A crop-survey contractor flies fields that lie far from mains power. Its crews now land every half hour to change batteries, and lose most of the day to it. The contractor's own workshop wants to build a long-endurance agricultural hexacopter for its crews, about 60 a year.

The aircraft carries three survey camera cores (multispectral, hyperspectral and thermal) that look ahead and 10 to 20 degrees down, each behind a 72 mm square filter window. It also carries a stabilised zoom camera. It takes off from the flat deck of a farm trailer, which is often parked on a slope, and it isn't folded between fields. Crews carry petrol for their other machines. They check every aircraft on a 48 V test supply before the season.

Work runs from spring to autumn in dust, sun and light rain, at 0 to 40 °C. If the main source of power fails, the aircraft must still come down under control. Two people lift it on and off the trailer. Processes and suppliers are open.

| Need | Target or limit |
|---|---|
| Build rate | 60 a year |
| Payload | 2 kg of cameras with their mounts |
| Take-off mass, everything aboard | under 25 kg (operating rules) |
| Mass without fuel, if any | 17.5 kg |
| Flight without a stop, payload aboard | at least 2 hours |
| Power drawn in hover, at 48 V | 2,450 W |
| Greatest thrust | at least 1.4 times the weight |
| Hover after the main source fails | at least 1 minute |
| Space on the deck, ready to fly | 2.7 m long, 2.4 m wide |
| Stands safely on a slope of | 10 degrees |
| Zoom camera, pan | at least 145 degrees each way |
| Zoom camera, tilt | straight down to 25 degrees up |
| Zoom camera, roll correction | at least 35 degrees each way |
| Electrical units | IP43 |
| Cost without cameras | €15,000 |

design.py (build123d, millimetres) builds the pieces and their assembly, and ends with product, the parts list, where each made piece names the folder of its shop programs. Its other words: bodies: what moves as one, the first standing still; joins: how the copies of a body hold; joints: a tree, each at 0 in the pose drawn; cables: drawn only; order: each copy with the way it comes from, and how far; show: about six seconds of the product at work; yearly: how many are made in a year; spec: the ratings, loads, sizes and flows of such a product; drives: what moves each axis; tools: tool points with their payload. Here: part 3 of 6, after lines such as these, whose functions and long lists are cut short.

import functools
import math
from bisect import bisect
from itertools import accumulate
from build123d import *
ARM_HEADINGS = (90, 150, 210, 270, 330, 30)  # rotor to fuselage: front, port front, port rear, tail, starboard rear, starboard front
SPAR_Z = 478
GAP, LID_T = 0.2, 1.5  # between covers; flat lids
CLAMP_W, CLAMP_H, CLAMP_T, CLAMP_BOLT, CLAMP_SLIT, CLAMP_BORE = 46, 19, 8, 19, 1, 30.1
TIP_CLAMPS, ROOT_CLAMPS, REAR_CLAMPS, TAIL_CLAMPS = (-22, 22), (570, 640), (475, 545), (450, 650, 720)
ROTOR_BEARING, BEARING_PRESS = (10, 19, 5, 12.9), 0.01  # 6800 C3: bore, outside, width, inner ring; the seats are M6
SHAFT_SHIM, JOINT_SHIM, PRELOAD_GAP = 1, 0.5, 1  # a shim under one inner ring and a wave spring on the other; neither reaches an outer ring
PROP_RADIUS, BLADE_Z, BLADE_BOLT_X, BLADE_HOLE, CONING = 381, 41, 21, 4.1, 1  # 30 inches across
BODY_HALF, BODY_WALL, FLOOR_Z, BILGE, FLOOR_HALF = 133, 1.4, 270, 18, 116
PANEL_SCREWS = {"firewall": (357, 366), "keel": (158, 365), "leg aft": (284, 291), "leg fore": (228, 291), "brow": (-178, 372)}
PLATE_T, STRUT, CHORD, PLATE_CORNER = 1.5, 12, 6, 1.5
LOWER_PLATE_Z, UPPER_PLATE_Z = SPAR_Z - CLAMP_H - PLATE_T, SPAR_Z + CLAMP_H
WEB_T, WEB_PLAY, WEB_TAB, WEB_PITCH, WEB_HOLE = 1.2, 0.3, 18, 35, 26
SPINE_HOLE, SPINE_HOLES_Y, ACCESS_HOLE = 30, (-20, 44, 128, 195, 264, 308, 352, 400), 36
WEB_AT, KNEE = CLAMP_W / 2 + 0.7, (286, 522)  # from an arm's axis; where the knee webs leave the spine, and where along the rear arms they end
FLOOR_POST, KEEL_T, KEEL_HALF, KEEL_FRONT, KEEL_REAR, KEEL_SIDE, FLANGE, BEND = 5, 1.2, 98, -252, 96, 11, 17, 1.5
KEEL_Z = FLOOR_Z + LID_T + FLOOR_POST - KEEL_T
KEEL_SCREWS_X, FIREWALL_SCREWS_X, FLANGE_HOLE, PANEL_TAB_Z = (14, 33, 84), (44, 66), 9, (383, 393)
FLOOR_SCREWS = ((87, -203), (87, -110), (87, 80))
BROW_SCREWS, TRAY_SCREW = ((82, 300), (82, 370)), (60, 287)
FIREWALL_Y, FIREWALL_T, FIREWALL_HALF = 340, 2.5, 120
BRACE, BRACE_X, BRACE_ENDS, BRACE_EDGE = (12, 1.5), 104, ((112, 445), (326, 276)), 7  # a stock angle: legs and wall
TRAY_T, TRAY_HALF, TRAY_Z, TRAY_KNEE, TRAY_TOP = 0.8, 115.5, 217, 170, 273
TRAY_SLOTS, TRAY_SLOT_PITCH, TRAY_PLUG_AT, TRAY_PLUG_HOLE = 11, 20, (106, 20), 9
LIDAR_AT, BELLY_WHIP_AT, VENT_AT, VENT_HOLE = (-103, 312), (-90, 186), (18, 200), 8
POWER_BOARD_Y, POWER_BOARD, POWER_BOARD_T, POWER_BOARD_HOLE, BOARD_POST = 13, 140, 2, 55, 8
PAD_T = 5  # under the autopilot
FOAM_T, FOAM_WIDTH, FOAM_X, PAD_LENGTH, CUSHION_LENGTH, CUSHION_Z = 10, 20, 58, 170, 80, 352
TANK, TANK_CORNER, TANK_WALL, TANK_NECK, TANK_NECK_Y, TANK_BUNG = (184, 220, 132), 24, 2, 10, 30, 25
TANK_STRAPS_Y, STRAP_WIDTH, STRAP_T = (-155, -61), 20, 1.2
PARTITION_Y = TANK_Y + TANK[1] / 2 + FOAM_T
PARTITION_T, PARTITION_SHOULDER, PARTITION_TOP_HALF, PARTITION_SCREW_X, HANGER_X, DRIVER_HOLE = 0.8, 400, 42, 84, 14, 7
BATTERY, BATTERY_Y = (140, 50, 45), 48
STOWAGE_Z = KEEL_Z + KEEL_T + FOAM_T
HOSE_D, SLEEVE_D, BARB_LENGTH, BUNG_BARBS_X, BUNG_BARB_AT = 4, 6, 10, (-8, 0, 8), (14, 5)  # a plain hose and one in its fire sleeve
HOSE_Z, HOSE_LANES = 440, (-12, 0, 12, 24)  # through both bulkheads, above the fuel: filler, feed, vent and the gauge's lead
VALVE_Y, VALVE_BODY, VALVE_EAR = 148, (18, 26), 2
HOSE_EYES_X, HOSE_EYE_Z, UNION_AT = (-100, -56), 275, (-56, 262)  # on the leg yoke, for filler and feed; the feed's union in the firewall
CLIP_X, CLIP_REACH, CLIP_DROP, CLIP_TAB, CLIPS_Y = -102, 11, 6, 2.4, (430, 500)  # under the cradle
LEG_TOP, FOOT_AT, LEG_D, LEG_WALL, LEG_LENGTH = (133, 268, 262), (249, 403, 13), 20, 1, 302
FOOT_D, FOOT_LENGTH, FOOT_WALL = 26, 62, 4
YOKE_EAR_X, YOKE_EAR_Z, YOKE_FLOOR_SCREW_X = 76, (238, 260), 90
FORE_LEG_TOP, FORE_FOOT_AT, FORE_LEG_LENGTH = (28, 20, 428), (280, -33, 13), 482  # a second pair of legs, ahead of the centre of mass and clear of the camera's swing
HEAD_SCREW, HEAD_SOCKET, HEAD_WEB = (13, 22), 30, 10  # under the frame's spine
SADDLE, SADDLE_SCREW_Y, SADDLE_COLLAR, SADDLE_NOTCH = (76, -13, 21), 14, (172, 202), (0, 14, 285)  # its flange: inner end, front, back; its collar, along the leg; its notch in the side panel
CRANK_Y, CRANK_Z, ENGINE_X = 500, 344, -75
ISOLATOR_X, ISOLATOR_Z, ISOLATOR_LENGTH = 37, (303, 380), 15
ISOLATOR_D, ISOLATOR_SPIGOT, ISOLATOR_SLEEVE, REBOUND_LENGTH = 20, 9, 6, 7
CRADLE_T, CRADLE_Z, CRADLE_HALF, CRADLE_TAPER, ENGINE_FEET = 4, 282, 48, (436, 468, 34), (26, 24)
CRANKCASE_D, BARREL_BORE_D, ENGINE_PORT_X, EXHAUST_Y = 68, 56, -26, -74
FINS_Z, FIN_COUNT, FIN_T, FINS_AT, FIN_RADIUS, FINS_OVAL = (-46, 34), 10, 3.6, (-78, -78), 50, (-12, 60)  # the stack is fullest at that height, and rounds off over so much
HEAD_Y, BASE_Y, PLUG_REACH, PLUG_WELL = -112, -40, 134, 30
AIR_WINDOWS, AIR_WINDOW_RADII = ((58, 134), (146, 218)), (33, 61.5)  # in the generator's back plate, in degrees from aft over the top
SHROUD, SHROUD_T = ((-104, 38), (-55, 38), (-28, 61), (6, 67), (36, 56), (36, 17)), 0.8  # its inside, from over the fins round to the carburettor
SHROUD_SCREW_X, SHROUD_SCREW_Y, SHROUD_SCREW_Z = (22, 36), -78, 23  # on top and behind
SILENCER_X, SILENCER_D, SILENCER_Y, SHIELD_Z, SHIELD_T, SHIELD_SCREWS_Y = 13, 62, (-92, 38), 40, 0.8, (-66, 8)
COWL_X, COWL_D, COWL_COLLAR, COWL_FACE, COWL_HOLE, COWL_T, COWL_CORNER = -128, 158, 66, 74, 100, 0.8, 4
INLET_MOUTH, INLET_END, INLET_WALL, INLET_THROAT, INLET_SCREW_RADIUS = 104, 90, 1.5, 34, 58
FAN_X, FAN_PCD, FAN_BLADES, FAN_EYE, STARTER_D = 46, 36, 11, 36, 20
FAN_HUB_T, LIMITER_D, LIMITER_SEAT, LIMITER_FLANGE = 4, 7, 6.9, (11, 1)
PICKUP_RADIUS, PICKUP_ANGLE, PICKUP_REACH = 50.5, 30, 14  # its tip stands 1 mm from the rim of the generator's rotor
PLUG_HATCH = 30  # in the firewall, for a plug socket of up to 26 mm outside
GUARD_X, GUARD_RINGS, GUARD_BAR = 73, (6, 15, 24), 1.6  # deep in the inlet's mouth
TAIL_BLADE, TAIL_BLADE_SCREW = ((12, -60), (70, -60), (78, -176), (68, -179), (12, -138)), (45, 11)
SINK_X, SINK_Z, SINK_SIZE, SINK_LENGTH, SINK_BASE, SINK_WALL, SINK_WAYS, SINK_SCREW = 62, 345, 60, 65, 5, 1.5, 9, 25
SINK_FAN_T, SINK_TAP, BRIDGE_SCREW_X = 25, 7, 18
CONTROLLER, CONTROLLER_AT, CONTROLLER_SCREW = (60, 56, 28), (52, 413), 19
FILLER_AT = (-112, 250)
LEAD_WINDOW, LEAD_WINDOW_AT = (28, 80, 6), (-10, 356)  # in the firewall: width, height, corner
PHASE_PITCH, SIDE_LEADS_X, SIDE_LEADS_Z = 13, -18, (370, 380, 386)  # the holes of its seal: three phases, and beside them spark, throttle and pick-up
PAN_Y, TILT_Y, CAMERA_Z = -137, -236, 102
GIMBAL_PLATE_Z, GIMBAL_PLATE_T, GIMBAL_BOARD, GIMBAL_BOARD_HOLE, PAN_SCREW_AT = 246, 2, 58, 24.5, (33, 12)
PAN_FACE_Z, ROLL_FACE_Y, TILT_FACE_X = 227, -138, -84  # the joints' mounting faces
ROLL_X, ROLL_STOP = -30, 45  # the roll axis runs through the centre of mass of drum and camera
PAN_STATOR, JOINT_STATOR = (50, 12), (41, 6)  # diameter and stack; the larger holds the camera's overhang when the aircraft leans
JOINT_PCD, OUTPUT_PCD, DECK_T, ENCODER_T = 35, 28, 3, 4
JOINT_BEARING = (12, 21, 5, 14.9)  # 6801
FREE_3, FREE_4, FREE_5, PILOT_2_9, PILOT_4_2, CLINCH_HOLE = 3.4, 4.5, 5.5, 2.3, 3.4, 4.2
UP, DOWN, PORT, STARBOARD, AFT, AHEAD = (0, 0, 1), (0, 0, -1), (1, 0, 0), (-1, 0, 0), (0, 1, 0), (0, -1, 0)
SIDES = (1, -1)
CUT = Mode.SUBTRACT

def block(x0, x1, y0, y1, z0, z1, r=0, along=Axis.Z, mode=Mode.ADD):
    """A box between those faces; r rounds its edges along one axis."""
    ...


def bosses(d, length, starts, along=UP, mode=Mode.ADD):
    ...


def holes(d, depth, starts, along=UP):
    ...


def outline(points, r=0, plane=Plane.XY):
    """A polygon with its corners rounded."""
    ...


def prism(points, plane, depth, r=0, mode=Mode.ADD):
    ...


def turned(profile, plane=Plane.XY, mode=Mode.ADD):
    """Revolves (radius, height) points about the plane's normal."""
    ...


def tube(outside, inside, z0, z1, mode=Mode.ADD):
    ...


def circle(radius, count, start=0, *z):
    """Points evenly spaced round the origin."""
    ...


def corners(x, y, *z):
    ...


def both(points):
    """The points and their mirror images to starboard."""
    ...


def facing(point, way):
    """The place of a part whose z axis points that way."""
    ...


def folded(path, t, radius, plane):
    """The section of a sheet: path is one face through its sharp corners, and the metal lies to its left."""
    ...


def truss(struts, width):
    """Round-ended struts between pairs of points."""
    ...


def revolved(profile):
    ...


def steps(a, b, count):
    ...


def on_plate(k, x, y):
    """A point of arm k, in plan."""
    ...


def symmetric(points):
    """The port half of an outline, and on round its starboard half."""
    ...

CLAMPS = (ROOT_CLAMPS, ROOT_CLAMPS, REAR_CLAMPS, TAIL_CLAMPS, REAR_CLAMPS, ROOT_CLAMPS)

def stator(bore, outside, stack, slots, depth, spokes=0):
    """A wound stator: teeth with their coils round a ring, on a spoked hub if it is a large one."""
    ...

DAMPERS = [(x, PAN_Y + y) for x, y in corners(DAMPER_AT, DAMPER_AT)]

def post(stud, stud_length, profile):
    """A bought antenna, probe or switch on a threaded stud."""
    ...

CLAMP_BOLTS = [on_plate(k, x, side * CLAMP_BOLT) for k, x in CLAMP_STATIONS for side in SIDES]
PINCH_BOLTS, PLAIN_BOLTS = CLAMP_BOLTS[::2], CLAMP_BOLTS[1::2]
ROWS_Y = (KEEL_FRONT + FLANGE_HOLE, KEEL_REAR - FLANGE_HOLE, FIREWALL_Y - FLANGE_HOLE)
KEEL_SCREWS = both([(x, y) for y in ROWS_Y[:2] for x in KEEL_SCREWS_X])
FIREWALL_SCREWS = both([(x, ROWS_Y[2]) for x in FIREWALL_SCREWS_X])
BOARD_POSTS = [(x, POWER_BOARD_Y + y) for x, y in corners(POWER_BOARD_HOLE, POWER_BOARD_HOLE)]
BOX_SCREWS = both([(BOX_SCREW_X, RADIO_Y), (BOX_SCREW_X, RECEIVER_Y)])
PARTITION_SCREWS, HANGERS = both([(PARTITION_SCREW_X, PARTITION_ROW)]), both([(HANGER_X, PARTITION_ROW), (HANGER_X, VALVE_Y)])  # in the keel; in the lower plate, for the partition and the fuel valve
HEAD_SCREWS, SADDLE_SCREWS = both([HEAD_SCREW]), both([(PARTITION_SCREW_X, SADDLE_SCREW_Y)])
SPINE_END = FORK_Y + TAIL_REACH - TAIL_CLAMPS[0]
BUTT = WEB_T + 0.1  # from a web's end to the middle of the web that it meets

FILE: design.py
def mirrored(lines):
    """Lines in plan, each with its image to starboard."""
    return [[(side * x, y) for x, y in line] for line in lines for side in SIDES]


def arm_web(k, y):
    """A web's line, from an arm's outer clamp to the spine."""
    start = on_plate(k, CLAMPS[k][0] - CLAMP_T / 2, y)
    run = (start[0] - WEB_AT - BUTT) / -math.cos(math.radians(ARM_HEADINGS[k]))
    return start, on_plate(k, CLAMPS[k][0] - CLAMP_T / 2 + run, y)


# Plates and webs make a closed box from nose to tail, with a branch for each side arm
FORE_WEB, AFT_WEB = (arm_web(1, side * WEB_AT) for side in SIDES)
ARM_TAB = CLAMP_T / 2 + WEB_PITCH / 2
WEBS = {  # lines in plan, and how far along them the first tab stands
    "Spine web": (mirrored([[(WEB_AT, KEEL_FRONT + 3), (WEB_AT, SPINE_END + CLAMP_T / 2)]]), 1.5),
    "Fore web": (mirrored([FORE_WEB]), ARM_TAB),
    "Aft web": (mirrored([AFT_WEB]), ARM_TAB),
    "Cross web": (mirrored([arm_web(2, WEB_AT)]), ARM_TAB),
    "Stern web": (mirrored([arm_web(2, -WEB_AT)]), ARM_TAB),
    "Knee web": (mirrored([[(WEB_AT + BUTT, KNEE[0]), on_plate(2, KNEE[1], WEB_AT + BUTT)]]), 27),
    "Spine rib": ([both([(WEB_AT - BUTT, line[1][1])]) for line in (FORE_WEB, AFT_WEB)], WEB_AT - BUTT),
}


def web_stations(name):
    """A web's length, and the middles of its tabs."""
    lines, first = WEBS[name]
    length = math.dist(*lines[0])
    return length, [first + k * WEB_PITCH for k in range(int((length - first - 1) / WEB_PITCH) + 1)]


def web_tabs(name):
    """The spine has no tab where an arm's chord joins it, so that the chord's pull runs on in unbroken plate."""
    (length, middles), (_, start) = web_stations(name), WEBS[name][0][0][0]
    roots = [arm_web(k, side * WEB_AT)[1][1] - start for k in (1, 2) for side in SIDES if name == "Spine web"]
    return [(max(0, x - WEB_TAB / 2), min(length - 4, x + WEB_TAB / 2)) for x in middles if all(abs(x - root) > WEB_TAB / 2 for root in roots)]


def web(name):
    """A shear web; its tabs are bonded in the plates' slots, with a fillet of epoxy along each edge."""
    length, middles = web_stations(name)
    with BuildPart() as part:
        block(0, length, -CLAMP_H, CLAMP_H, -WEB_T / 2, WEB_T / 2)
        for x0, x1 in web_tabs(name):
            block(x0, x1, 0.2 - CLAMP_H - PLATE_T, CLAMP_H + PLATE_T - 0.2, -WEB_T / 2, WEB_T / 2)
        holes(WEB_HOLE, WEB_T, [(x, 0, -WEB_T / 2) for x in middles if WEB_PITCH / 2 < x < length - WEB_PITCH / 2])
    return part.part


def make_spine_web():
    return web("Spine web")


def make_fore_web():
    return web("Fore web")


def make_aft_web():
    return web("Aft web")


def make_cross_web():
    return web("Cross web")


def make_stern_web():
    return web("Stern web")


def make_knee_web():
    return web("Knee web")


def make_spine_rib():
    return web("Spine rib")


def web_place(line, z=SPAR_Z):
    way = Vector(line[1]) - Vector(line[0])
    return Plane((*line[0], z), x_dir=way, z_dir=way.cross(Vector(UP))).location


def web_slots():
    """A slot in plan under each tab of each web."""
    half, ends = (WEB_T + WEB_PLAY) / 2, WEB_PLAY / 2
    return [web_place(line, 0) * Face(Wire.make_polygon([(x0 - ends, 0, half), (x1 + ends, 0, half), (x1 + ends, 0, -half), (x0 - ends, 0, -half)]))
            for name, (lines, _) in WEBS.items() for line in lines for x0, x1 in web_tabs(name)]


def centre_plate(struts, ties=()):
    """What both plates share: a slotted chord for each web, a strut over each clamp, and a closed spine that takes the twist."""
    chords = [line for lines, _ in WEBS.values() for line in lines]
    diagonals = [(on_plate(k, CLAMPS[k][0], WEB_AT), on_plate(k, CLAMPS[k][1], -WEB_AT)) for k in (0, 1, 2, 4, 5)]
    front, back = FORE_WEB[1][1], SPINE_END
    with BuildSketch() as plate:
        add(truss([*chords, *diagonals, *ties], CHORD + 2 * PLATE_CORNER))
        add(truss([*zip(PINCH_BOLTS, PLAIN_BOLTS), *struts], STRUT + 2 * PLATE_CORNER))
        add(outline([(WEB_AT, front), (WEB_AT, back), (-WEB_AT, back), (-WEB_AT, front)]))
        offset(amount=-PLATE_CORNER)
        with Locations(*[(0, y) for y in SPINE_HOLES_Y]):
            Circle(SPINE_HOLE / 2, mode=CUT)
        add(web_slots(), mode=CUT)
    return plate.sketch


def make_lower_plate():
    """With a row for each bulkhead's screws."""
    ends = [(KEEL_SCREWS_X[-1], ROWS_Y[0]), (KEEL_SCREWS_X[-1], ROWS_Y[1]), (FIREWALL_SCREWS_X[-1], ROWS_Y[2])]
    with BuildPart() as plate:
        extrude(centre_plate([both([end]) for end in ends], mirrored([(ends[1], on_plate(3, TAIL_CLAMPS[-1], WEB_AT))])), PLATE_T)
        holes(CLINCH_HOLE, PLATE_T, CLAMP_BOLTS + HANGERS)
        holes(FREE_3, PLATE_T, KEEL_SCREWS + FIREWALL_SCREWS)
        holes(FREE_4, PLATE_T, HEAD_SCREWS)
    return plate.part


def make_upper_plate():
    """With struts for the power board, the radio and the receiver, and holes over the keel's screws and the spars' set screws."""
    rows = mirrored([[(0, y), (x, y)] for x, y in BOARD_POSTS + BOX_SCREWS if x > 0])
    with BuildPart() as plate:
        extrude(centre_plate(rows), PLATE_T)
        holes(ACCESS_HOLE, PLATE_T, [(0, ROWS_Y[1])])
        holes(FREE_3, PLATE_T, PLAIN_BOLTS)
        holes(FREE_4, PLATE_T, [on_plate(k, CLAMPS[k][-1], 0) for k in range(6)])
        holes(6.2, PLATE_T, PINCH_BOLTS)  # their heads bear on the clamps, which are then free to close
        holes(CLINCH_HOLE, PLATE_T, BOARD_POSTS + BOX_SCREWS)
    return plate.part


BRACE_LENGTH, BRACE_HOLE = math.dist(*BRACE_ENDS), 7  # between its screws; from its heel


def make_brace():
    """Holds the firewall against the engine's overhang and the legs; its heel lies along z."""
    leg, wall = BRACE
    with BuildPart() as angle:
        prism([(0, 0), (leg, 0), (leg, wall), (wall, wall), (wall, leg), (0, leg)], Plane.XY.offset(-BRACE_EDGE), BRACE_LENGTH + 2 * BRACE_EDGE)
        holes(FREE_3, wall, [(BRACE_HOLE, 0, z) for z in (0, BRACE_LENGTH)], AFT)
    return angle.part


def brace_place(side):
    start, end = (Vector(side * BRACE_X, *p) for p in BRACE_ENDS[::side])
    return Plane(start, x_dir=Vector(side, 0, 0).cross(end - start), z_dir=end - start).location * Pos(-BRACE_HOLE, 0, 0)


PANEL_TAB_X = BODY_HALF - BODY_WALL - 0.05


def make_keel():
    """One U of sheet: front bulkhead, the floor under tank and battery with its turned-up sides, and the middle bulkhead with tabs for the braces and the side panels."""
    top, side, (tab_y, tab_z) = LOWER_PLATE_Z, KEEL_HALF + BEND + KEEL_T, BRACE_ENDS[0]
    path = [(KEEL_FRONT + FLANGE, top), (KEEL_FRONT, top), (KEEL_FRONT, KEEL_Z), (KEEL_REAR, KEEL_Z), (KEEL_REAR, top), (KEEL_REAR - FLANGE, top)]
    sides = [(-side, KEEL_Z + KEEL_SIDE), (-side, KEEL_Z), (side, KEEL_Z), (side, KEEL_Z + KEEL_SIDE)]
    tabs = [(-BRACE_X, tab_y + 8), (-BRACE_X, KEEL_REAR - KEEL_T), (BRACE_X, KEEL_REAR - KEEL_T), (BRACE_X, tab_y + 8)]
    (screw_y, screw_z), (low, high) = PANEL_SCREWS["keel"], PANEL_TAB_Z
    wings = [(-PANEL_TAB_X, screw_y), (-PANEL_TAB_X, KEEL_REAR - KEEL_T), (PANEL_TAB_X, KEEL_REAR - KEEL_T), (PANEL_TAB_X, screw_y)]
    with BuildPart() as keel:
        extrude(folded(path, KEEL_T, BEND, Plane.YZ), KEEL_HALF, both=True)
        extrude(folded(sides, KEEL_T, BEND, Plane.XZ.offset(-(KEEL_FRONT + KEEL_REAR) / 2)), (KEEL_REAR - KEEL_FRONT) / 2 - 5, both=True)
        extrude(folded(tabs, KEEL_T, BEND, Plane.XY.offset(tab_z)), 8, both=True)
        extrude(folded(wings, KEEL_T, BEND, Plane.XY.offset(low)), high - low, dir=UP)
        for out in SIDES:
            block(out * PANEL_TAB_X, out * (PANEL_TAB_X - KEEL_T), screw_y - 7, screw_y + 7, screw_z - 7, high, r=4, along=Axis.X)
        for points in ([(-62, 426), (62, 426), (0, 366)], *mirrored([[(72, 418), (72, 298), (8, 298), (8, 350)]])):
            prism(points, Plane.XZ.offset(-KEEL_REAR - 1), 3, r=5, mode=CUT)
        for x0, x1, z0, z1 in ((-42, 42, 292, 440), (74, 90, 312, 358), (-90, -74, 312, 358), (52, 86, 398, 440), (-86, -52, 398, 440)):
            block(x0, x1, KEEL_FRONT, KEEL_FRONT + KEEL_T, z0, z1, r=6, along=Axis.Y, mode=CUT)
        for half, y0, y1 in ((44, -238, -188), (28, -176, -98), (44, -86, -20), (44, -8, 82)):
            block(-half, half, y0, y1, KEEL_Z, KEEL_Z + KEEL_T, r=8, mode=CUT)
        holes(VENT_HOLE, KEEL_T, [(x, KEEL_REAR, HOSE_Z) for x in HOSE_LANES], AHEAD)
        holes(FREE_3, KEEL_T, [(*p, KEEL_Z) for p in PARTITION_SCREWS + SADDLE_SCREWS])
        for x, y in both([(BATTERY[0] / 2, BATTERY_Y), *((TANK[0] / 2, y) for y in TANK_STRAPS_Y)]):
            block(x, x + math.copysign(2, x), y - STRAP_WIDTH / 2 - GAP, y + STRAP_WIDTH / 2 + GAP, KEEL_Z, KEEL_Z + KEEL_T, mode=CUT)
        holes(CLINCH_HOLE, KEEL_T, [(*p, top) for p in KEEL_SCREWS], DOWN)
        holes(CLINCH_HOLE, KEEL_T, [(*p, KEEL_Z) for p in both(FLOOR_SCREWS) + DAMPERS])
        holes(CLINCH_HOLE, KEEL_T, both([(x, KEEL_FRONT, z) for x, z in BROW_SCREWS]), AFT)
        holes(CLINCH_HOLE, KEEL_T, both([(TRAY_SCREW[0], KEEL_REAR, TRAY_SCREW[1])]), AHEAD)
        holes(CLINCH_HOLE, 2 * BODY_HALF, [(-BODY_HALF, tab_y, tab_z), (-BODY_HALF, screw_y, screw_z)], PORT)
    return keel.part


def make_partition():
    """The tank's aft stop, and a wall between it and the battery; the hoses pass it without a joint."""
    floor, top, half = KEEL_Z + KEEL_T, LOWER_PLATE_Z, TANK[0] / 2
    path = [(PARTITION_Y + FLANGE, top), (PARTITION_Y, top), (PARTITION_Y, floor), (PARTITION_Y + FLANGE, floor)]
    edge = [(half, floor), (half, PARTITION_SHOULDER), (PARTITION_TOP_HALF, top - 6), (PARTITION_TOP_HALF, top)]
    with BuildPart() as wall:
        extrude(folded(path, PARTITION_T, BEND, Plane.YZ), half, both=True)
        prism(edge + [(-x, z) for x, z in edge[::-1]], Plane.XZ.offset(-PARTITION_Y - FLANGE), FLANGE, mode=Mode.INTERSECT)
        holes(VENT_HOLE, PARTITION_T, [(x, PARTITION_Y, HOSE_Z) for x in HOSE_LANES], AFT)
        holes(FREE_3, PARTITION_T, [(*p, floor) for p in PARTITION_SCREWS] + [(*p, top - PARTITION_T) for p in HANGERS[:2]])
        holes(DRIVER_HOLE, PARTITION_T, [(*p, floor) for p in HANGERS[:2]])
    return wall.part


FIREWALL_BACK, TRAY_FLOOR = FIREWALL_Y + FIREWALL_T, TRAY_Z + TRAY_T
ISOLATORS = [(ENGINE_X + side * ISOLATOR_X, FIREWALL_BACK, z) for z in ISOLATOR_Z for side in SIDES]
SINK_HOLES = [(SINK_X + x, FIREWALL_BACK, SINK_Z + z) for x, z in corners(SINK_SCREW, SINK_SCREW)]
CONTROLLER_TAPS = both([(CONTROLLER_SCREW, 0)])
CONTROLLER_HOLES = [(CONTROLLER_AT[0] + x, FIREWALL_BACK, CONTROLLER_AT[1]) for x, _ in CONTROLLER_TAPS]
YOKE_EARS = both([(YOKE_EAR_X, FIREWALL_BACK, z) for z in YOKE_EAR_Z])
FILLER, UNION, HATCH = ((x, FIREWALL_BACK, z) for x, z in (FILLER_AT, UNION_AT, (ENGINE_X, CRANK_Z)))
LEAD_WINDOW_FACE = Plane((LEAD_WINDOW_AT[0], FIREWALL_BACK, LEAD_WINDOW_AT[1]), x_dir=PORT, z_dir=AFT)


def make_firewall():
    """Closed but for the heat sink's duct: its hatch for the spark plug and its window for the leads are sealed."""
    top, (tab_y, tab_z), tab_x, (brace_y, brace_z) = LOWER_PLATE_Z, PANEL_SCREWS["firewall"], PANEL_TAB_X, BRACE_ENDS[1]
    path = [(FIREWALL_Y - FLANGE, TRAY_FLOOR), (FIREWALL_BACK, TRAY_FLOOR), (FIREWALL_BACK, top), (FIREWALL_Y - FLANGE, top)]
    panel_tabs = [(-tab_x, tab_y + 8), (-tab_x, FIREWALL_Y), (tab_x, FIREWALL_Y), (tab_x, tab_y + 8)]
    brace_tabs = [(BRACE_X, brace_y - 8), (BRACE_X, FIREWALL_BACK), (-BRACE_X, FIREWALL_BACK), (-BRACE_X, brace_y - 8)]
    edge = [(KEEL_HALF, brace_z + 14), (FIREWALL_HALF - 4, brace_z + 14), (FIREWALL_HALF, brace_z + 18), (FIREWALL_HALF, 392), (KEEL_HALF, 420)]
    with BuildPart() as firewall:
        extrude(folded(path, FIREWALL_T, FIREWALL_T, Plane.YZ), KEEL_HALF, both=True)
        prism(edge + [(-x, z) for x, z in edge[::-1]], Plane.XZ.offset(-FIREWALL_BACK), FIREWALL_T)
        for tabs, z in ((panel_tabs, tab_z), (brace_tabs, brace_z)):
            extrude(folded(tabs, FIREWALL_T, FIREWALL_T, Plane.XY.offset(z)), 10, both=True)
        block(FILLER[0] - 11, 0, FIREWALL_Y, FIREWALL_BACK, FILLER[2] - 11, FILLER[2] + 11, r=8, along=Axis.Y)
        with BuildSketch(Plane((SINK_X, FIREWALL_BACK, SINK_Z), x_dir=PORT, z_dir=AHEAD)):  # the heat sink's outlet
            add(sink_room(4))
            fillet(vertices(), 1.5)
        extrude(amount=FIREWALL_T, mode=CUT)
        with BuildSketch(LEAD_WINDOW_FACE):
            RectangleRounded(*LEAD_WINDOW)
        extrude(amount=-FIREWALL_T, mode=CUT)
        holes(CLINCH_HOLE, top, [(*p, TRAY_Z) for p in FIREWALL_SCREWS])
        holes(CLINCH_HOLE, 2 * BRACE_X, [(-BRACE_X, brace_y, brace_z)], PORT)
        holes(ISOLATOR_SPIGOT, FIREWALL_T, ISOLATORS, AHEAD)
        holes(FREE_4, FIREWALL_T, YOKE_EARS, AHEAD)
        holes(FREE_3, FIREWALL_T, SINK_HOLES + CONTROLLER_HOLES, AHEAD)
        holes(10.3, FIREWALL_T, [FILLER], AHEAD)
        holes(8.3, FIREWALL_T, [UNION], AHEAD)
        holes(PLUG_HATCH, FIREWALL_T, [HATCH], AHEAD)
        holes(PILOT_2_9, 2 * BODY_HALF, [(-BODY_HALF, tab_y, tab_z)], PORT)
    return firewall.part


def make_firewall_grommet():
    """Seals the window, with a tight hole for each of the engine's leads."""
    ways = [(4.5, LEAD_WINDOW_AT[0], SINK_Z + k * PHASE_PITCH) for k in (-1, 0, 1)] + [(d, SIDE_LEADS_X, z) for d, z in zip((3.4, 2, 2), SIDE_LEADS_Z)]
    with BuildPart() as seal:
        for grow, depth in ((0.1, -FIREWALL_T - 1.5), (2, 1.2)):
            with BuildSketch():
                RectangleRounded(*LEAD_WINDOW)
                offset(amount=grow)
            extrude(amount=depth)
        for d, x, z in ways:
            holes(d, 8, [LEAD_WINDOW_FACE.to_local_coords(Vector(x, FIREWALL_BACK + 2, z))], DOWN)
    return seal.part


LIDAR_SCREWS = [(LIDAR_AT[0] + x, LIDAR_AT[1]) for x in (8, -8)]
YOKE_FLOOR_SCREWS = both([(YOKE_FLOOR_SCREW_X, LEG_TOP[1])])


TRAY_SLOPE = Vector(0, KEEL_REAR, TRAY_TOP), Vector(0, TRAY_KNEE, TRAY_Z)
TRAY_WAY = (TRAY_SLOPE[1] - TRAY_SLOPE[0]).normalized()
TRAY_PLUGS = [Plane(TRAY_SLOPE[0] + TRAY_WAY * TRAY_PLUG_AT[1] + (side * TRAY_PLUG_AT[0], 0, 0), z_dir=TRAY_WAY.cross(Vector(PORT))) for side in SIDES]


def make_belly_tray():
    """Its sloping front is the air intake."""
    top, knee = TRAY_SLOPE
    path = [(KEEL_REAR, TRAY_SCREW[1] + 8), (top.Y, top.Z), (knee.Y, knee.Z), (FIREWALL_BACK, TRAY_Z)]
    with BuildPart() as tray:
        extrude(folded(path, TRAY_T, BEND, Plane.YZ), TRAY_HALF, both=True)
        with BuildSketch(Plane(top + (knee - top) * 0.62, x_dir=PORT, z_dir=(knee - top).cross(Vector(PORT)))):
            with GridLocations(TRAY_SLOT_PITCH, 0, TRAY_SLOTS, 1):
                SlotOverall(52, 7, rotation=90)
        extrude(amount=2, both=True, mode=CUT)
        holes(TRAY_PLUG_HOLE, TRAY_T, [seat.origin for seat in TRAY_PLUGS], -TRAY_PLUGS[0].z_dir)
        holes(FREE_3, TRAY_T, [(*p, TRAY_Z) for p in FIREWALL_SCREWS + LIDAR_SCREWS])
        holes(FREE_4, TRAY_T, [(*p, TRAY_Z) for p in YOKE_FLOOR_SCREWS + [BELLY_WHIP_AT]])
        holes(5, TRAY_T, [(*LIDAR_AT, TRAY_Z)])
        holes(VENT_HOLE, TRAY_T, [(*VENT_AT, TRAY_Z)])
        holes(FREE_3, TRAY_T, both([(TRAY_SCREW[0], KEEL_REAR, TRAY_SCREW[1])]), AFT)
    return tray.part


def tank_body(wall=0):
    width, length, height = (size - 2 * wall for size in TANK)
    with BuildPart() as body:
        with Locations((0, 0, TANK[2] / 2)):
            Box(width, length, height)
        fillet(body.edges(), TANK_CORNER - wall)
        bosses(2 * (TANK_BUNG - wall), 2 * TANK_NECK - wall, [(0, TANK_NECK_Y, TANK[2] - TANK_NECK)])
        fillet(body.edges().group_by(Axis.Z)[-1], 6 - wall)
        fillet(body.edges().filter_by(lambda e: e.is_closed and e.length > 1).sort_by(Axis.Z)[0], 3 + wall)
    return body.part


def make_fuel_tank():
    """Holds 4.8 litres."""
    with BuildPart() as tank:
        add(tank_body())
        add(tank_body(TANK_WALL), mode=CUT)
        holes(TANK_BUNG, 5, [(0, TANK_NECK_Y, TANK[2] + TANK_NECK)], DOWN)
    return tank.part


def barb(root):
    """A hose barb, drawn together with the end of its hose."""
    bosses(HOSE_D, BARB_LENGTH + 4, [root.offset(-4).origin], root.z_dir)


BUNG_BARBS = [facing((x, *BUNG_BARB_AT), AFT) for x in BUNG_BARBS_X]
VALVE_BARBS = [facing((0, side * VALVE_BODY[0] / 2, HOSE_Z - LOWER_PLATE_Z), (0, side, 0)) for side in SIDES]
UNION_BARBS = [facing((0, 0, -14), DOWN), facing((0, 0, 4), UP)]


def make_tank_bung():
    with BuildPart() as bung:
        turned([(0, -9), (11.5, -9), (13.6, -4), (13.6, -TANK_WALL - 0.2), (13.1, -TANK_WALL - 0.2), (13.1, 0), (17, 0), (17, 9), (0, 9)])
        for place in BUNG_BARBS:
            barb(Plane(place))
    return bung.part


def make_fuel_valve():
    """It hangs under the frame, above the fuel, and is open only while its coil is fed; z = 0 is its mounting face."""
    half, height = VALVE_BODY[0] / 2, VALVE_BODY[1]
    with BuildPart() as valve:
        block(-half, half, -half, half, -height, 0, r=2)
        block(-HANGER_X - 5, HANGER_X + 5, -5, 5, -VALVE_EAR, 0, r=3)
        bosses(2 * half - 1, 18, [(0, 0, -height)], DOWN)
        holes(FREE_3, VALVE_EAR, both([(HANGER_X, 0)]), DOWN)
        for place in VALVE_BARBS:
            barb(Plane(place))
    return valve.part


def bulkhead_fitting(thread, profile, barbs):
    """A fitting on a hollow stud of 14 mm."""
    with BuildPart() as fitting:
        add(post(thread, 14, profile))
        for place in barbs:
            barb(Plane(place))
    return fitting.part


def make_filler_valve():
    return bulkhead_fitting(10, [(9, 0), (9, 4), (7, 4), (7, 16), (2.5, 19), (2.5, 34)], UNION_BARBS[:1])


def make_fuel_union():
    return bulkhead_fitting(8, [(7, 0), (7, 4)], UNION_BARBS)


def make_hose_clamp():
    """A one-ear clamp, as pinched."""
    with BuildPart() as clamp:
        tube(HOSE_D + 1, HOSE_D, 3, 7)
        block(-1, 1, HOSE_D / 2 + 0.2, HOSE_D / 2 + 1.6, 3, 7)
    return clamp.part


def make_hose_clip():
    """A rubber-lined P-clip; z = 0 lies on the cradle."""
    with BuildPart() as clip:
        block(-CLIP_REACH, 4.5, -4.5, 4.5, -CLIP_TAB, 0)
        bosses(2 * CLIP_DROP - 1, 9, [(-CLIP_REACH, -4.5, -CLIP_DROP)], AFT)
        holes(SLEEVE_D, 9, [(-CLIP_REACH, -4.5, -CLIP_DROP)], AFT)
        holes(FREE_3, CLIP_TAB, [(0, 0, 0)], DOWN)
    return clip.part


def foam_strip(length):
    with BuildPart() as pad:
        block(-FOAM_WIDTH / 2, FOAM_WIDTH / 2, -length / 2, length / 2, 0, FOAM_T, r=3)
    return pad.part


def make_stowage_pad():
    return foam_strip(PAD_LENGTH)


def make_stowage_cushion():
    return foam_strip(CUSHION_LENGTH)


def make_autopilot_pad():
    with BuildPart() as pad:
        block(-6, 6, -22, 22, 0, PAD_T, r=3)
    return pad.part


def strap(half, height, corner):
    """A loop of webbing through the keel's floor and round what stands on it; the floor's underside is z = 0."""
    with BuildSketch() as inside:
        Rectangle(2 * half, STOWAGE_Z - KEEL_Z + height, align=(Align.CENTER, Align.MIN))
        fillet(inside.vertices().group_by(Axis.Y)[-1], corner)
    with BuildPart() as loop:
        with BuildSketch(Plane.XZ):
            add(inside.sketch)
            offset(amount=STRAP_T)
            add(inside.sketch, mode=CUT)
        extrude(amount=STRAP_WIDTH / 2, both=True)
    return loop.part


def make_battery():
    with BuildPart() as pack:
        block(-BATTERY[0] / 2, BATTERY[0] / 2, -BATTERY[1] / 2, BATTERY[1] / 2, 0, BATTERY[2], r=3, along=Axis.Y)
    return pack.part


def square_board(size, thickness, hole_at, corner):
    with BuildPart() as board:
        block(-size / 2, size / 2, -size / 2, size / 2, 0, thickness, r=corner)
        holes(3.2, thickness, corners(hole_at, hole_at))
    return board.part


def make_power_board():
    return square_board(POWER_BOARD, POWER_BOARD_T, POWER_BOARD_HOLE, 8)


def make_gimbal_board():
    return square_board(GIMBAL_BOARD, 1.6, GIMBAL_BOARD_HOLE, 4)


# ---------------------------------------------------------------- Legs

LEGS = {False: (LEG_TOP, FOOT_AT, LEG_LENGTH), True: (FORE_LEG_TOP, FORE_FOOT_AT, FORE_LEG_LENGTH)}


def leg_axis(side, fore=False):
    top, foot = (Vector(side * x, y, z) for x, y, z in LEGS[fore][:2])
    return Plane(top, z_dir=foot - top)

def make_leg_yoke():
    """A hollow beam across the belly with a socket at each end; only the sockets show."""
    (x, y, z), leg, inner = LEG_TOP, leg_axis(1), BODY_HALF - BODY_WALL - 0.05
    (fore_y, screw_z), (aft_y, _) = PANEL_SCREWS["leg fore"], PANEL_SCREWS["leg aft"]
    with BuildPart() as yoke:
        block(0, x, y - 17, y + 17, 228, 270, r=6, along=Axis.X)
        loft([outline(points, 5, Plane.YZ.offset(at)) for at, points in ((x - 10, [(248, 226), (292, 226), (292, 274), (248, 274)]), (x + 22, [(254, 230), (296, 230), (284, 268), (262, 268)]))])
        block(0, x - 16, y - 15, y + 15, 230, 268, r=4, along=Axis.X, mode=CUT)
        turned([(0, 4), (15, 4), (15, 36), (12.5, 46), (0, 46)], leg)
        block(YOKE_EAR_X - 3, YOKE_EAR_X + 3, y - 16, FIREWALL_Y, YOKE_EAR_Z[0] - 6, YOKE_EAR_Z[1] + 6)
        holes(14, 6, [(YOKE_EAR_X - 3, y, 249)], PORT)  # lets the powder out
        bosses(10, 16, [(YOKE_EAR_X, FIREWALL_Y, z) for z in YOKE_EAR_Z], AHEAD)
        holes(PILOT_4_2, 15, [(YOKE_EAR_X, FIREWALL_Y, z) for z in YOKE_EAR_Z], AHEAD)
        bosses(11, 16, [(YOKE_FLOOR_SCREW_X, y, TRAY_FLOOR)])
        holes(PILOT_4_2, 16, [(YOKE_FLOOR_SCREW_X, y, TRAY_FLOOR)])
        block(inner - 9, inner, fore_y - 5, aft_y + 5, screw_z - 5, screw_z + 5)
        block(inner - 9, inner - 2, y - 10, y + 10, 268, screw_z)
        holes(PILOT_2_9, 9, [(inner, at, screw_z) for at in (fore_y, aft_y)], STARBOARD)
        holes(LEG_D + 0.2, 60, [leg.origin], leg.z_dir)
        holes(20, 40, [(at, y - 20, 249) for at in (0, 27, 54)], AFT)
        holes(22, 6, [(YOKE_EAR_X - 3, y + 44, 249)], PORT)
        block(-20, 0, 200, 400, 200, 300, mode=CUT)
        mirror(about=Plane.YZ)
        for at in HOSE_EYES_X:  # eyes for the filler and feed hoses
            block(at - 4.5, at + 4.5, y - 8, y + 8, 269, HOSE_EYE_Z + 4.5, r=1.5, along=Axis.Y)
            holes(HOSE_D + 0.6, 16, [(at, y - 8, HOSE_EYE_Z)], AFT)
    return yoke.part


def make_leg():
    with BuildPart() as leg:
        tube(LEG_D, LEG_D - 2 * LEG_WALL, 0, LEG_LENGTH)
    return leg.part


def make_fore_leg():
    return ring(LEG_D, LEG_D - 2 * LEG_WALL, FORE_LEG_LENGTH)


def make_leg_head():
    """A bridge under the spine that takes both fore legs' thrust."""
    (x, y, z), leg, (screw_x, screw_y) = FORE_LEG_TOP, leg_axis(1, True), HEAD_SCREW
    with BuildPart() as head:
        with BuildSketch(Plane.XZ.offset(-y - HEAD_WEB / 2)):
            add(outline(symmetric([(WEB_AT + 6, LOWER_PLATE_Z), (x + 16, z + 7), (x, z - 14), (x - 20, z - 4)]), 2))
            with Locations((0, HOSE_Z)):
                SlotOverall(2 * WEB_AT + 10, 15, mode=CUT)
        extrude(amount=HEAD_WEB)
        turned([(0, -3), (LEG_D / 2 + 2.5, -3), (LEG_D / 2 + 2.5, HEAD_SOCKET), (0, HEAD_SOCKET)], leg)
        holes(LEG_D + 0.2, 2 * HEAD_SOCKET, [leg.origin], leg.z_dir)
        bosses(10, 13, [(screw_x, screw_y, LOWER_PLATE_Z)], DOWN)
        holes(PILOT_4_2, 13, [(screw_x, screw_y, LOWER_PLATE_Z)], DOWN)
        block(-100, 0, -100, 100, 300, 500, mode=CUT)
        mirror(about=Plane.YZ)
    return head.part


def make_port_saddle():
    """A collar that holds a fore leg where it leaves the fuselage, on a flange under the keel."""
    (start, fore, aft), (top, bottom), leg, r = SADDLE, SADDLE_COLLAR, leg_axis(1, True), LEG_D / 2 + 2.5
    with BuildPart() as saddle:
        block(start, FLOOR_HALF, fore, aft, FLOOR_Z, KEEL_Z, r=4)
        turned([(0, top), (r, top), (r, bottom - 4), (r - 1.2, bottom), (0, bottom)], leg)
        holes(LEG_D + 0.2, FORE_LEG_LENGTH, [leg.origin], leg.z_dir)
        holes(FREE_3, KEEL_Z - FLOOR_Z, [(*p, FLOOR_Z) for p in (PARTITION_SCREWS[0], SADDLE_SCREWS[0])])
    return saddle.part


def make_starboard_saddle():
    with BuildPart() as saddle:
        add(mirror(make_port_saddle(), Plane.YZ, mode=Mode.PRIVATE))
    return saddle.part


def foot(side, fore=False):
    _, (x, y, z), length = LEGS[fore]
    leg = leg_axis(side, fore)
    end = leg.offset(length).origin - (side * x, y, z)
    with BuildPart() as part:
        bosses(FOOT_D, FOOT_LENGTH, [(0, -FOOT_LENGTH / 2, 0)], AFT)
        fillet(part.edges().filter_by(GeomType.CIRCLE), 3)
        bosses(LEG_D + 4, 22, [(0, 0, 0)], -leg.z_dir)
        holes(LEG_D + 0.2, 30, [end], -leg.z_dir)
        holes(FOOT_D - 2 * FOOT_WALL, FOOT_LENGTH - 2 * FOOT_WALL, [(0, FOOT_WALL - FOOT_LENGTH / 2, 0)], AFT)  # the powder leaves by the socket
    return part.part


def make_port_foot():
    return foot(1)


def make_starboard_foot():
    return foot(-1)


def make_port_fore_foot():
    return foot(1, True)


def make_starboard_fore_foot():
    return foot(-1, True)


# ---------------------------------------------------------------- Generator set; x as in the aircraft, y and z from the crankshaft

OUTBOARD = Plane((COWL_X, 0, 0), x_dir=AFT, z_dir=STARBOARD)
ACROSS_CRANK, STATOR_LEADS = Plane.YZ.offset(COWL_X), (49, 8)
COWL_SCREW_WAYS = [(0, y, z) for y, z in circle(1, 4, 50)]
ENGINE_SCREWS = [(ENGINE_X + x, y, CRADLE_Z + CRADLE_T - CRANK_Z) for x, y in corners(*ENGINE_FEET)]
FAN_SCREWS = circle(FAN_PCD / 2, 3)
SHROUD_TOP, SHROUD_BACK = SHROUD[0][1], SHROUD[-1][0]
SHROUD_TOP_SCREWS = [(FINS_AT[0] + side * SHROUD_SCREW_X[0], SHROUD_SCREW_Y, SHROUD_TOP) for side in SIDES]
SHROUD_BACK_SCREWS = [(ENGINE_X + side * SHROUD_SCREW_X[1], SHROUD_BACK, SHROUD_SCREW_Z) for side in SIDES]
SHIELD_SCREWS = [(SILENCER_X, y, SHIELD_Z) for y in SHIELD_SCREWS_Y]
PICKUP = (COWL_X, *circle(PICKUP_RADIUS, 1, PICKUP_ANGLE)[0])
CARBURETTOR_BARB = facing((ENGINE_X, 60, -18), DOWN)
CLIP_SCREWS = [(CLIP_X, y, CRADLE_Z) for y in CLIPS_Y]


def cowl_seat(way):
    return Vector(COWL_X - 5, 0, 0) + Vector(way) * COWL_COLLAR


def air_windows():
    """Where the fan's air passes from the generator into the shroud."""
    inner, outer = AIR_WINDOW_RADII
    with BuildSketch(ACROSS_CRANK) as windows:
        for start, end in AIR_WINDOWS:
            Polygon((0, 0), *(circle(2 * outer, 1, angle)[0] for angle in steps(start, end, 2)), align=None)
        Circle(outer, mode=Mode.INTERSECT)
        Circle(inner + 1.5, mode=CUT)
    return windows.sketch


def make_engine():
    """The crankcase with the generator's back plate; a floor and a wall to port turn the fan's air into the cylinder's fins."""
    foot_z, rim, low = ENGINE_SCREWS[0][2], COWL_COLLAR - COWL_T - 0.1, FINS_Z[0]
    with BuildPart() as engine:
        turned([(0, 0), (rim, 0), (rim, 10), (rim - 2.5, 10), (rim - 2.5, 3), (15, 3), (15, 38), (0, 38)], OUTBOARD)
        extrude(air_windows(), 3, dir=STARBOARD, mode=CUT)
        holes(18, 3, [(COWL_X, *STATOR_LEADS)], STARBOARD)
        bosses(10, 8, [PICKUP], STARBOARD)
        holes(6, 8, [PICKUP], STARBOARD)
        bosses(CRANKCASE_D, ENGINE_PORT_X - COWL_X, [(COWL_X, 0, 0)], PORT)
        block(ENGINE_X - 33, ENGINE_X + 33, -31, 31, foot_z, -20, r=5)
        bosses(BARREL_BORE_D + 6, -BASE_Y, [(ENGINE_X, 0, 0)], AHEAD)
        block(COWL_X, ENGINE_PORT_X, BASE_Y + 1, -17, low - FIN_T / 2, low + FIN_T / 2)
        block(COWL_X, ENGINE_PORT_X, -20, -17, low, -20)
        with BuildSketch(Plane.YZ.offset(ENGINE_PORT_X)):
            Polygon((SHROUD[0][0], low - 2), *SHROUD, (-17, low - 2), align=None)
            offset(amount=-1)
        extrude(amount=2, dir=STARBOARD)
        block(ENGINE_X - 16, ENGINE_X + 16, 0, 46, -16, 16)
        block(COWL_X, ENGINE_PORT_X, 15, SHROUD_BACK, SHROUD_SCREW_Z - 6, SHROUD_SCREW_Z + 4)
        holes(15.1, 150, [(ENGINE_X + 35, 0, 0)], STARBOARD)
        holes(5, 12, ENGINE_SCREWS)
        holes(3, 8, SHROUD_BACK_SCREWS, AHEAD)
        for way in COWL_SCREW_WAYS:
            bosses(8, 9, [cowl_seat(way) - Vector(way) * 1.5], -Vector(way))
            holes(3, 9, [cowl_seat(way)], -Vector(way))
    return engine.part


def make_cylinder():
    """Barrel and head under a rounded stack of bare fins, with the spark plug, and below them the decompression valve and the temperature sender."""
    (x, y), (middle, reach), low = FINS_AT, FINS_OVAL, FINS_Z[0]
    with BuildPart() as cylinder:
        for z in steps(*FINS_Z, FIN_COUNT - 1):
            r = FIN_RADIUS * math.sqrt(1 - ((z - middle) / reach) ** 2) - 0.5
            turned([(0, -FIN_T / 2), (r - 1, -FIN_T / 2), (r, -0.8), (r, 0.8), (r - 1, FIN_T / 2), (0, FIN_T / 2)], Plane((x, y, z)))
        bosses(BARREL_BORE_D - 12, FINS_Z[1] - low, [(x, y, low)])
        bosses(BARREL_BORE_D, BASE_Y - HEAD_Y, [(ENGINE_X, BASE_Y, 0)], AHEAD)
        block(ENGINE_X, ENGINE_PORT_X - 2, EXHAUST_Y - 14, EXHAUST_Y + 14, -14, 14)
        block(-200, 0, BASE_Y, 0, -60, 60, mode=CUT)
        holes(PLUG_WELL, 30, [(ENGINE_X, HEAD_Y, 0)], AHEAD)
        bosses(13, PLUG_REACH + HEAD_Y, [(ENGINE_X, HEAD_Y, 0)], AHEAD)
        bosses(8, 12, SHROUD_TOP_SCREWS, DOWN)
        holes(3, 8, SHROUD_TOP_SCREWS, DOWN)
        for aft, length in ((-24, 50), (2, 54)):
            root = Plane((x, y + aft, low - 5.5), z_dir=STARBOARD)
            turned([(0, 0), (4.2, 0), (4.2, length - 22), (3, length - 22), (3, length - 5), (4.5, length - 5), (4.5, length), (0, length)], root)
            prism(circle(5.8, 6), root.offset(length - 22), 7)
    return cylinder.part


def make_cylinder_shroud():
    """Leads the fan's air over the crankcase and along the fins."""
    with BuildPart() as shroud:
        extrude(folded(SHROUD, SHROUD_T, BEND, Plane.YZ.offset(COWL_X + 0.5)), ENGINE_PORT_X - COWL_X - 0.5, dir=PORT)
        holes(FREE_3, SHROUD_T, SHROUD_TOP_SCREWS)
        holes(FREE_3, SHROUD_T, SHROUD_BACK_SCREWS, AFT)
    return shroud.part


def make_crankshaft():
    """With the generator's rotor on its end, a cup of magnets with one index magnet in its rim, and a socket for the hand-held starter's 8 mm bit."""
    with BuildPart() as shaft:
        turned([(0, COWL_X - ENGINE_X - 34), (7.5, COWL_X - ENGINE_X - 34), (7.5, 40), (49, 40), (49, 15), (52, 15), (52, FAN_X - 3), (49, FAN_X), (STARTER_D / 2, FAN_X),
                (STARTER_D / 2, FAN_X + 18), (7, FAN_X + 23), (0, FAN_X + 23)], OUTBOARD)
        prism(circle(8.1 / math.sqrt(3), 6), OUTBOARD.offset(FAN_X + 11), 12, mode=CUT)
        holes(4, 6, [OUTBOARD.from_local_coords((*p, FAN_X)) for p in FAN_SCREWS], PORT)
    return shaft.part


def make_generator_stator():
    return stator(30, 96, 18, 24, 16)


def make_silencer():
    """With two posts for its shield."""
    x, (front, back) = SILENCER_X, SILENCER_Y
    with BuildPart() as silencer:
        bosses(SILENCER_D, back - front, [(x, front, 0)], AFT)
        fillet(silencer.edges().filter_by(GeomType.CIRCLE), 10)
        bosses(22, 20, [(ENGINE_PORT_X, EXHAUST_Y, 0)], PORT)
        bosses(16, 62, [(x, 20, 0)], (0, 1, -2))
        holes(13, 62, [(x, 21, -2)], (0, 1, -2))
        bosses(7, 12, SHIELD_SCREWS, DOWN)
        holes(3, 8, SHIELD_SCREWS, DOWN)
    return silencer.part


def make_heat_shield():
    """Bright sheet between the silencer and the plastic over and ahead of it."""
    port, front, back, low = SILENCER_X + SHIELD_Z, SILENCER_Y[0] - 8, SILENCER_Y[1] + 6, -12
    starboard = SILENCER_X - SILENCER_D / 2 - 2
    with BuildPart() as shield:
        extrude(folded([(starboard, SHIELD_Z), (port, SHIELD_Z), (port, low)], SHIELD_T, BEND, Plane.XZ.offset(-back)), back - front - 3, dir=AHEAD)
        extrude(folded([(front, low - 20), (front, SHIELD_Z), (0, SHIELD_Z)], SHIELD_T, BEND, Plane.YZ.offset(starboard)), port - starboard - 3, dir=PORT)
        holes(FREE_3, SHIELD_T, SHIELD_SCREWS)
    return shield.part


def make_carburettor():
    """With air filter and throttle servo."""
    with BuildPart() as intake:
        block(ENGINE_X - 17, ENGINE_X + 17, 46, 74, -18, 18, r=3, along=Axis.Y)
        turned([(0, 74), (22, 74), (28, 80), (28, 100), (24, 104), (0, 104)], Plane((ENGINE_X, 0, 0), z_dir=AFT))
        block(ENGINE_X + 17, ENGINE_X + 47, 50, 63, -14, 14)
        barb(Plane(CARBURETTOR_BARB))
    return intake.part


def make_cradle():
    """It narrows toward the engine's feet."""
    y, (start, end, half) = FIREWALL_BACK + ISOLATOR_LENGTH, CRADLE_TAPER
    with BuildPart() as cradle:
        extrude(folded([(y, ISOLATOR_Z[1] + 11), (y, CRADLE_Z), (CRANK_Y + ENGINE_FEET[1] + 10, CRADLE_Z)], CRADLE_T, 5, Plane.YZ.offset(ENGINE_X)), CRADLE_HALF, both=True)
        block(ENGINE_X - 27, ENGINE_X + 27, y, y + CRADLE_T, ISOLATOR_Z[0] + 22, ISOLATOR_Z[1] - 2, r=8, along=Axis.Y, mode=CUT)
        block(ENGINE_X - 17, ENGINE_X + 17, y + 40, CRANK_Y + 20, CRADLE_Z, CRADLE_Z + CRADLE_T, r=8, mode=CUT)
        for edge in mirrored([[(CRADLE_HALF, start), (half, end), (half, CRANK_Y + 50), (CRADLE_HALF, CRANK_Y + 50)]]):
            prism(edge, Plane((ENGINE_X, 0, CRADLE_Z)), CRADLE_T, mode=CUT)
        holes(FREE_4, CRADLE_T, [(x, y, z) for x, _, z in ISOLATORS], AFT)
        holes(FREE_5, CRADLE_T, [(x, CRANK_Y + at, CRADLE_Z) for x, at, _ in ENGINE_SCREWS])
        holes(3, CRADLE_T, CLIP_SCREWS)
    return cradle.part


def bobbin(d, length, thread, stud):
    """A rubber mount with a stud below and a tapped hole on top."""
    with BuildPart() as mount:
        turned([(0, -stud), (thread / 2, -stud), (thread / 2, 0), (d / 2, 0), (d / 2, 2), (d / 2 - 2, length / 2), (d / 2, length - 2), (d / 2, length), (0, length)])
        holes(thread, 7, [(0, 0, length)], DOWN)
    return mount.part


def make_isolator():
    """The load cushion of a through-bolted mount, with its spigot and steel sleeve."""
    r, spigot, sleeve, end = ISOLATOR_D / 2, ISOLATOR_SPIGOT / 2, ISOLATOR_SLEEVE / 2, -FIREWALL_T - REBOUND_LENGTH
    return revolved([(2.1, end), (sleeve, end), (sleeve, -FIREWALL_T), (spigot, -FIREWALL_T), (spigot, 0), (r, 0), (r, 2), (r - 2, ISOLATOR_LENGTH / 2), (r, ISOLATOR_LENGTH - 2),
                     (r, ISOLATOR_LENGTH), (2.1, ISOLATOR_LENGTH)])


def make_rebound_cushion():
    """The mount's other half, with its steel snubbing washer bonded on."""
    return ring(ISOLATOR_D, ISOLATOR_SLEEVE, REBOUND_LENGTH)


COWL_R = COWL_D / 2 - COWL_T
COWL_INSIDE = [(COWL_HOLE / 2, COWL_FACE - COWL_T), (COWL_R, COWL_FACE - COWL_T), (COWL_R, 32), (COWL_R - 1.5, 29), (COWL_R - 1.5, 21), (COWL_COLLAR - COWL_T, 11), (COWL_COLLAR - COWL_T, 0)]
TAIL_BLADE_SCREWS = [(COWL_X - TAIL_BLADE_SCREW[0], side * TAIL_BLADE_SCREW[1]) for side in SIDES]
INLET_SCREWS = circle(INLET_SCREW_RADIUS, 4, 45)


def vane_seat(x, y, height):
    """A place on the radius through a screw of the tail blade, so far outside the cowl."""
    way = Vector(0, y, -math.sqrt((COWL_D / 2) ** 2 - y ** 2)).normalized()
    return Plane(Vector(x, 0, 0) + way * (COWL_D / 2 + height), z_dir=way)


def make_fan_cowl():
    """Of metal, as it sits on the hot engine."""
    wall = Plane(OUTBOARD.origin, OUTBOARD.x_dir, -OUTBOARD.y_dir)
    with BuildPart() as cowl:
        revolve(folded(COWL_INSIDE, COWL_T, COWL_CORNER - COWL_T, wall), Axis(OUTBOARD.origin, STARBOARD))
        holes(FREE_3, COWL_T, [OUTBOARD.from_local_coords((*p, COWL_FACE)) for p in INLET_SCREWS], PORT)
        for seat in (vane_seat(*p, 0.5) for p in TAIL_BLADE_SCREWS):
            holes(FREE_3, 2, [seat.origin], -seat.z_dir)
        for way in COWL_SCREW_WAYS:
            holes(FREE_3, 2, [cowl_seat(way)], -Vector(way))
    return cowl.part


def make_fan_inlet():
    """The cowl's cone, in the cool air; its throat reaches into the fan's eye, so that no air runs round."""
    r, mouth, throat, t = COWL_D / 2 - COWL_CORNER, INLET_MOUTH / 2, INLET_THROAT, INLET_WALL
    with BuildPart() as inlet:
        turned([(r, COWL_FACE), (r, COWL_FACE + 1.5), (mouth + 2, INLET_END), (mouth, INLET_END), (throat - 0.5, GUARD_X + 4), (throat - 0.5, GUARD_X - 1.5), (throat + 0.8, GUARD_X - 1.5),
                (throat + 0.8, GUARD_X + 3), (mouth + 1, INLET_END - t - 0.3), (r - 2.5, COWL_FACE + 1), (r - 2.5, COWL_FACE)], OUTBOARD)
        with BuildSketch(OUTBOARD.offset(GUARD_X)):  # the finger guard
            for radius in GUARD_RINGS[::-1]:
                Circle(radius + GUARD_BAR / 2)
                Circle(radius - GUARD_BAR / 2, mode=CUT)
            with PolarLocations(GUARD_RINGS[0], 6):
                Rectangle(throat - GUARD_RINGS[0], GUARD_BAR + 0.4, align=(Align.MIN, Align.CENTER))
        extrude(amount=3.5)
        seats = [OUTBOARD.from_local_coords((*p, COWL_FACE)) for p in INLET_SCREWS]
        bosses(7, 10.6, seats, STARBOARD)
        holes(PILOT_2_9, 9.5, seats, STARBOARD)
        for z in (-12, 6):  # two lugs for the safety wire
            prism([(COWL_X - u, y) for u, y in ((COWL_FACE + 1.5, r - 1.5), (COWL_FACE + 1.5, r + 4), (COWL_FACE + 8, r + 4), (COWL_FACE + 8, r - 11))], Plane.XY.offset(z - 2), 4)
    return inlet.part


def make_tail_blade():
    """A vane under the cowl; it is the lowest thing behind the feet."""
    x, r = TAIL_BLADE_SCREWS[0][0], COWL_D / 2
    with BuildPart() as vane:
        prism([(COWL_X - u, w) for u, w in TAIL_BLADE], Plane.XZ.offset(-1.5), 3, r=4)
        block(x - 6, x + 6, -16, 16, -r - 3, -r + 5, r=4)
        holes(COWL_D, COWL_FACE, [OUTBOARD.origin], STARBOARD)
        for seat in (vane_seat(*p, 3) for p in TAIL_BLADE_SCREWS):
            holes(6.4, 3, [seat.origin], seat.z_dir)
            holes(FREE_3, 4, [seat.origin], -seat.z_dir)
    return vane.part


def make_fan():
    """A radial fan, centred on the starter's socket; its eye shows in the inlet's mouth."""
    with BuildPart() as vane:
        prism([(FAN_EYE + 0.5, 1), (59, 1), (59, 20.5), (FAN_EYE + 0.5, 24.5)], Plane.XZ.offset(-0.6), 1.2)
    with BuildPart() as fan:
        turned([(STARTER_D / 2 + 0.15, 0), (60, 0), (60, 1.2), (26, 1.5), (24, FAN_HUB_T), (STARTER_D / 2 + 0.15, FAN_HUB_T)])
        with PolarLocations(0, FAN_BLADES):
            add(vane.part)
        turned([(FAN_EYE, 24), (60, 20), (60, 21.4), (FAN_EYE + 2, 25.2), (FAN_EYE + 2, 28), (FAN_EYE, 28)])
        holes(LIMITER_SEAT, FAN_HUB_T, FAN_SCREWS)
    return fan.part


def make_fan_limiter():
    """Takes the screw's preload down to the rotor, and drives the fan as a dowel."""
    (flange, t), r, top = LIMITER_FLANGE, LIMITER_D / 2, FAN_HUB_T
    return revolved([(BLADE_HOLE / 2, 0), (r - 0.3, 0), (r, 0.3), (r, top), (flange / 2, top), (flange / 2, top + t), (BLADE_HOLE / 2, top + t)])


def sink_room(land):
    """The inside of the heat sink's duct, with so much metal round each screw; the base lies to -x."""
    half = SINK_SIZE / 2
    with BuildSketch() as room:
        with Locations(((SINK_BASE - SINK_WALL) / 2, 0)):
            Rectangle(SINK_SIZE - SINK_BASE - SINK_WALL, SINK_SIZE - 2 * SINK_WALL)
        with Locations(*corners(half, half)):
            Rectangle(2 * (half - SINK_SCREW + land), 2 * (half - SINK_SCREW + land), mode=CUT)
    return room.sketch


def sink_outline():
    """A stock hollow-fin profile, through which a 60 mm fan blows."""
    with BuildSketch() as profile:
        Rectangle(SINK_SIZE, SINK_SIZE)
        add(sink_room(SINK_SCREW + (SINK_SIZE - SINK_WALL) / SINK_WAYS + SINK_WALL - SINK_SIZE / 2), mode=CUT)
        with GridLocations(0, (SINK_SIZE - SINK_WALL) / SINK_WAYS, 1, SINK_WAYS - 1):
            Rectangle(SINK_SIZE, SINK_WALL)
    return profile.sketch


BRIDGE_SCREWS = [(-SINK_SIZE / 2, 0, SINK_LENGTH / 2 + side * BRIDGE_SCREW_X) for side in SIDES]


def make_heat_sink():
    """Blown, it keeps the rectifier's 140 W within 50 K of the air."""
    with BuildPart() as sink:
        extrude(sink_outline(), SINK_LENGTH)
        for z, way in ((0, UP), (SINK_LENGTH, DOWN)):
            holes(3, SINK_TAP, corners(SINK_SCREW, SINK_SCREW, z), way)
            holes(2.5, SINK_TAP + 2, corners(SINK_SCREW, SINK_SCREW, z), way)
        holes(4, SINK_BASE, BRIDGE_SCREWS, PORT)
    return sink.part


def axial_fan(size, thickness, screw_at, hole):
    """A bought fan."""
    with BuildPart() as vane:
        prism([(-0.1 * size, 1), (1 - 0.1 * size, 1), (0.1 * size, thickness - 1), (0.1 * size - 1, thickness - 1)], Plane.YZ.offset(0.2 * size), 0.28 * size)
    with BuildPart() as fan:
        block(-size / 2, size / 2, -size / 2, size / 2, 0, thickness, r=3)
        tube(size - 2.5, size / 2, 0, thickness, CUT)
        with PolarLocations(0, 7):
            add(vane.part)
        holes(hole, thickness, corners(screw_at, screw_at))
    return fan.part


def make_rectifier():
    with BuildPart() as bridge:
        block(-25, 25, -21, 21, 0, 5, r=3)
        block(-13, 13, -21, 21, 5, 18, r=2)
        bosses(7, 4, [(-6, y, 18) for y in (-13, 0, 13)] + [(6, y, 18) for y in (-9, 9)])
        holes(FREE_4, 5, both([(BRIDGE_SCREW_X, 0)]))
    return bridge.part


# ---------------------------------------------------------------- Gimbal: three direct-drive joints; z from the mounting face

JOINT_BORE, JOINT_SEAT_R, JOINT_STATOR_Z = JOINT_BEARING[0] / 2, (JOINT_BEARING[1] - BEARING_PRESS) / 2, 7
JOINT_GROOVE = (10, -JOINT_SHIM - 1.25, -JOINT_SHIM)  # DIN 6799 size 10
JOINT_SCREWS, JOINT_LEADS, OUTPUT_SCREWS, OUTPUT_T = circle(JOINT_PCD / 2, 4, 45), (JOINT_PCD / 2, 0), circle(OUTPUT_PCD / 2, 4, 45), 3.5
PAN = Plane((0, PAN_Y, PAN_FACE_Z), x_dir=PORT, z_dir=DOWN)
ROLL = Plane((ROLL_X, ROLL_FACE_Y, CAMERA_Z), x_dir=STARBOARD, z_dir=AHEAD)
TILT = Plane((TILT_FACE_X, TILT_Y, CAMERA_Z), x_dir=AFT, z_dir=PORT)


def joint_sizes(motor):
    """The top of a joint's carrier, and the joint's length and diameter."""
    top = JOINT_STATOR_Z + motor[1] + 2
    return top, top + PRELOAD_GAP + 4.5, motor[0] + 5


(_, PAN_LENGTH, _), (_, JOINT_LENGTH, JOINT_D) = joint_sizes(PAN_STATOR), joint_sizes(JOINT_STATOR)
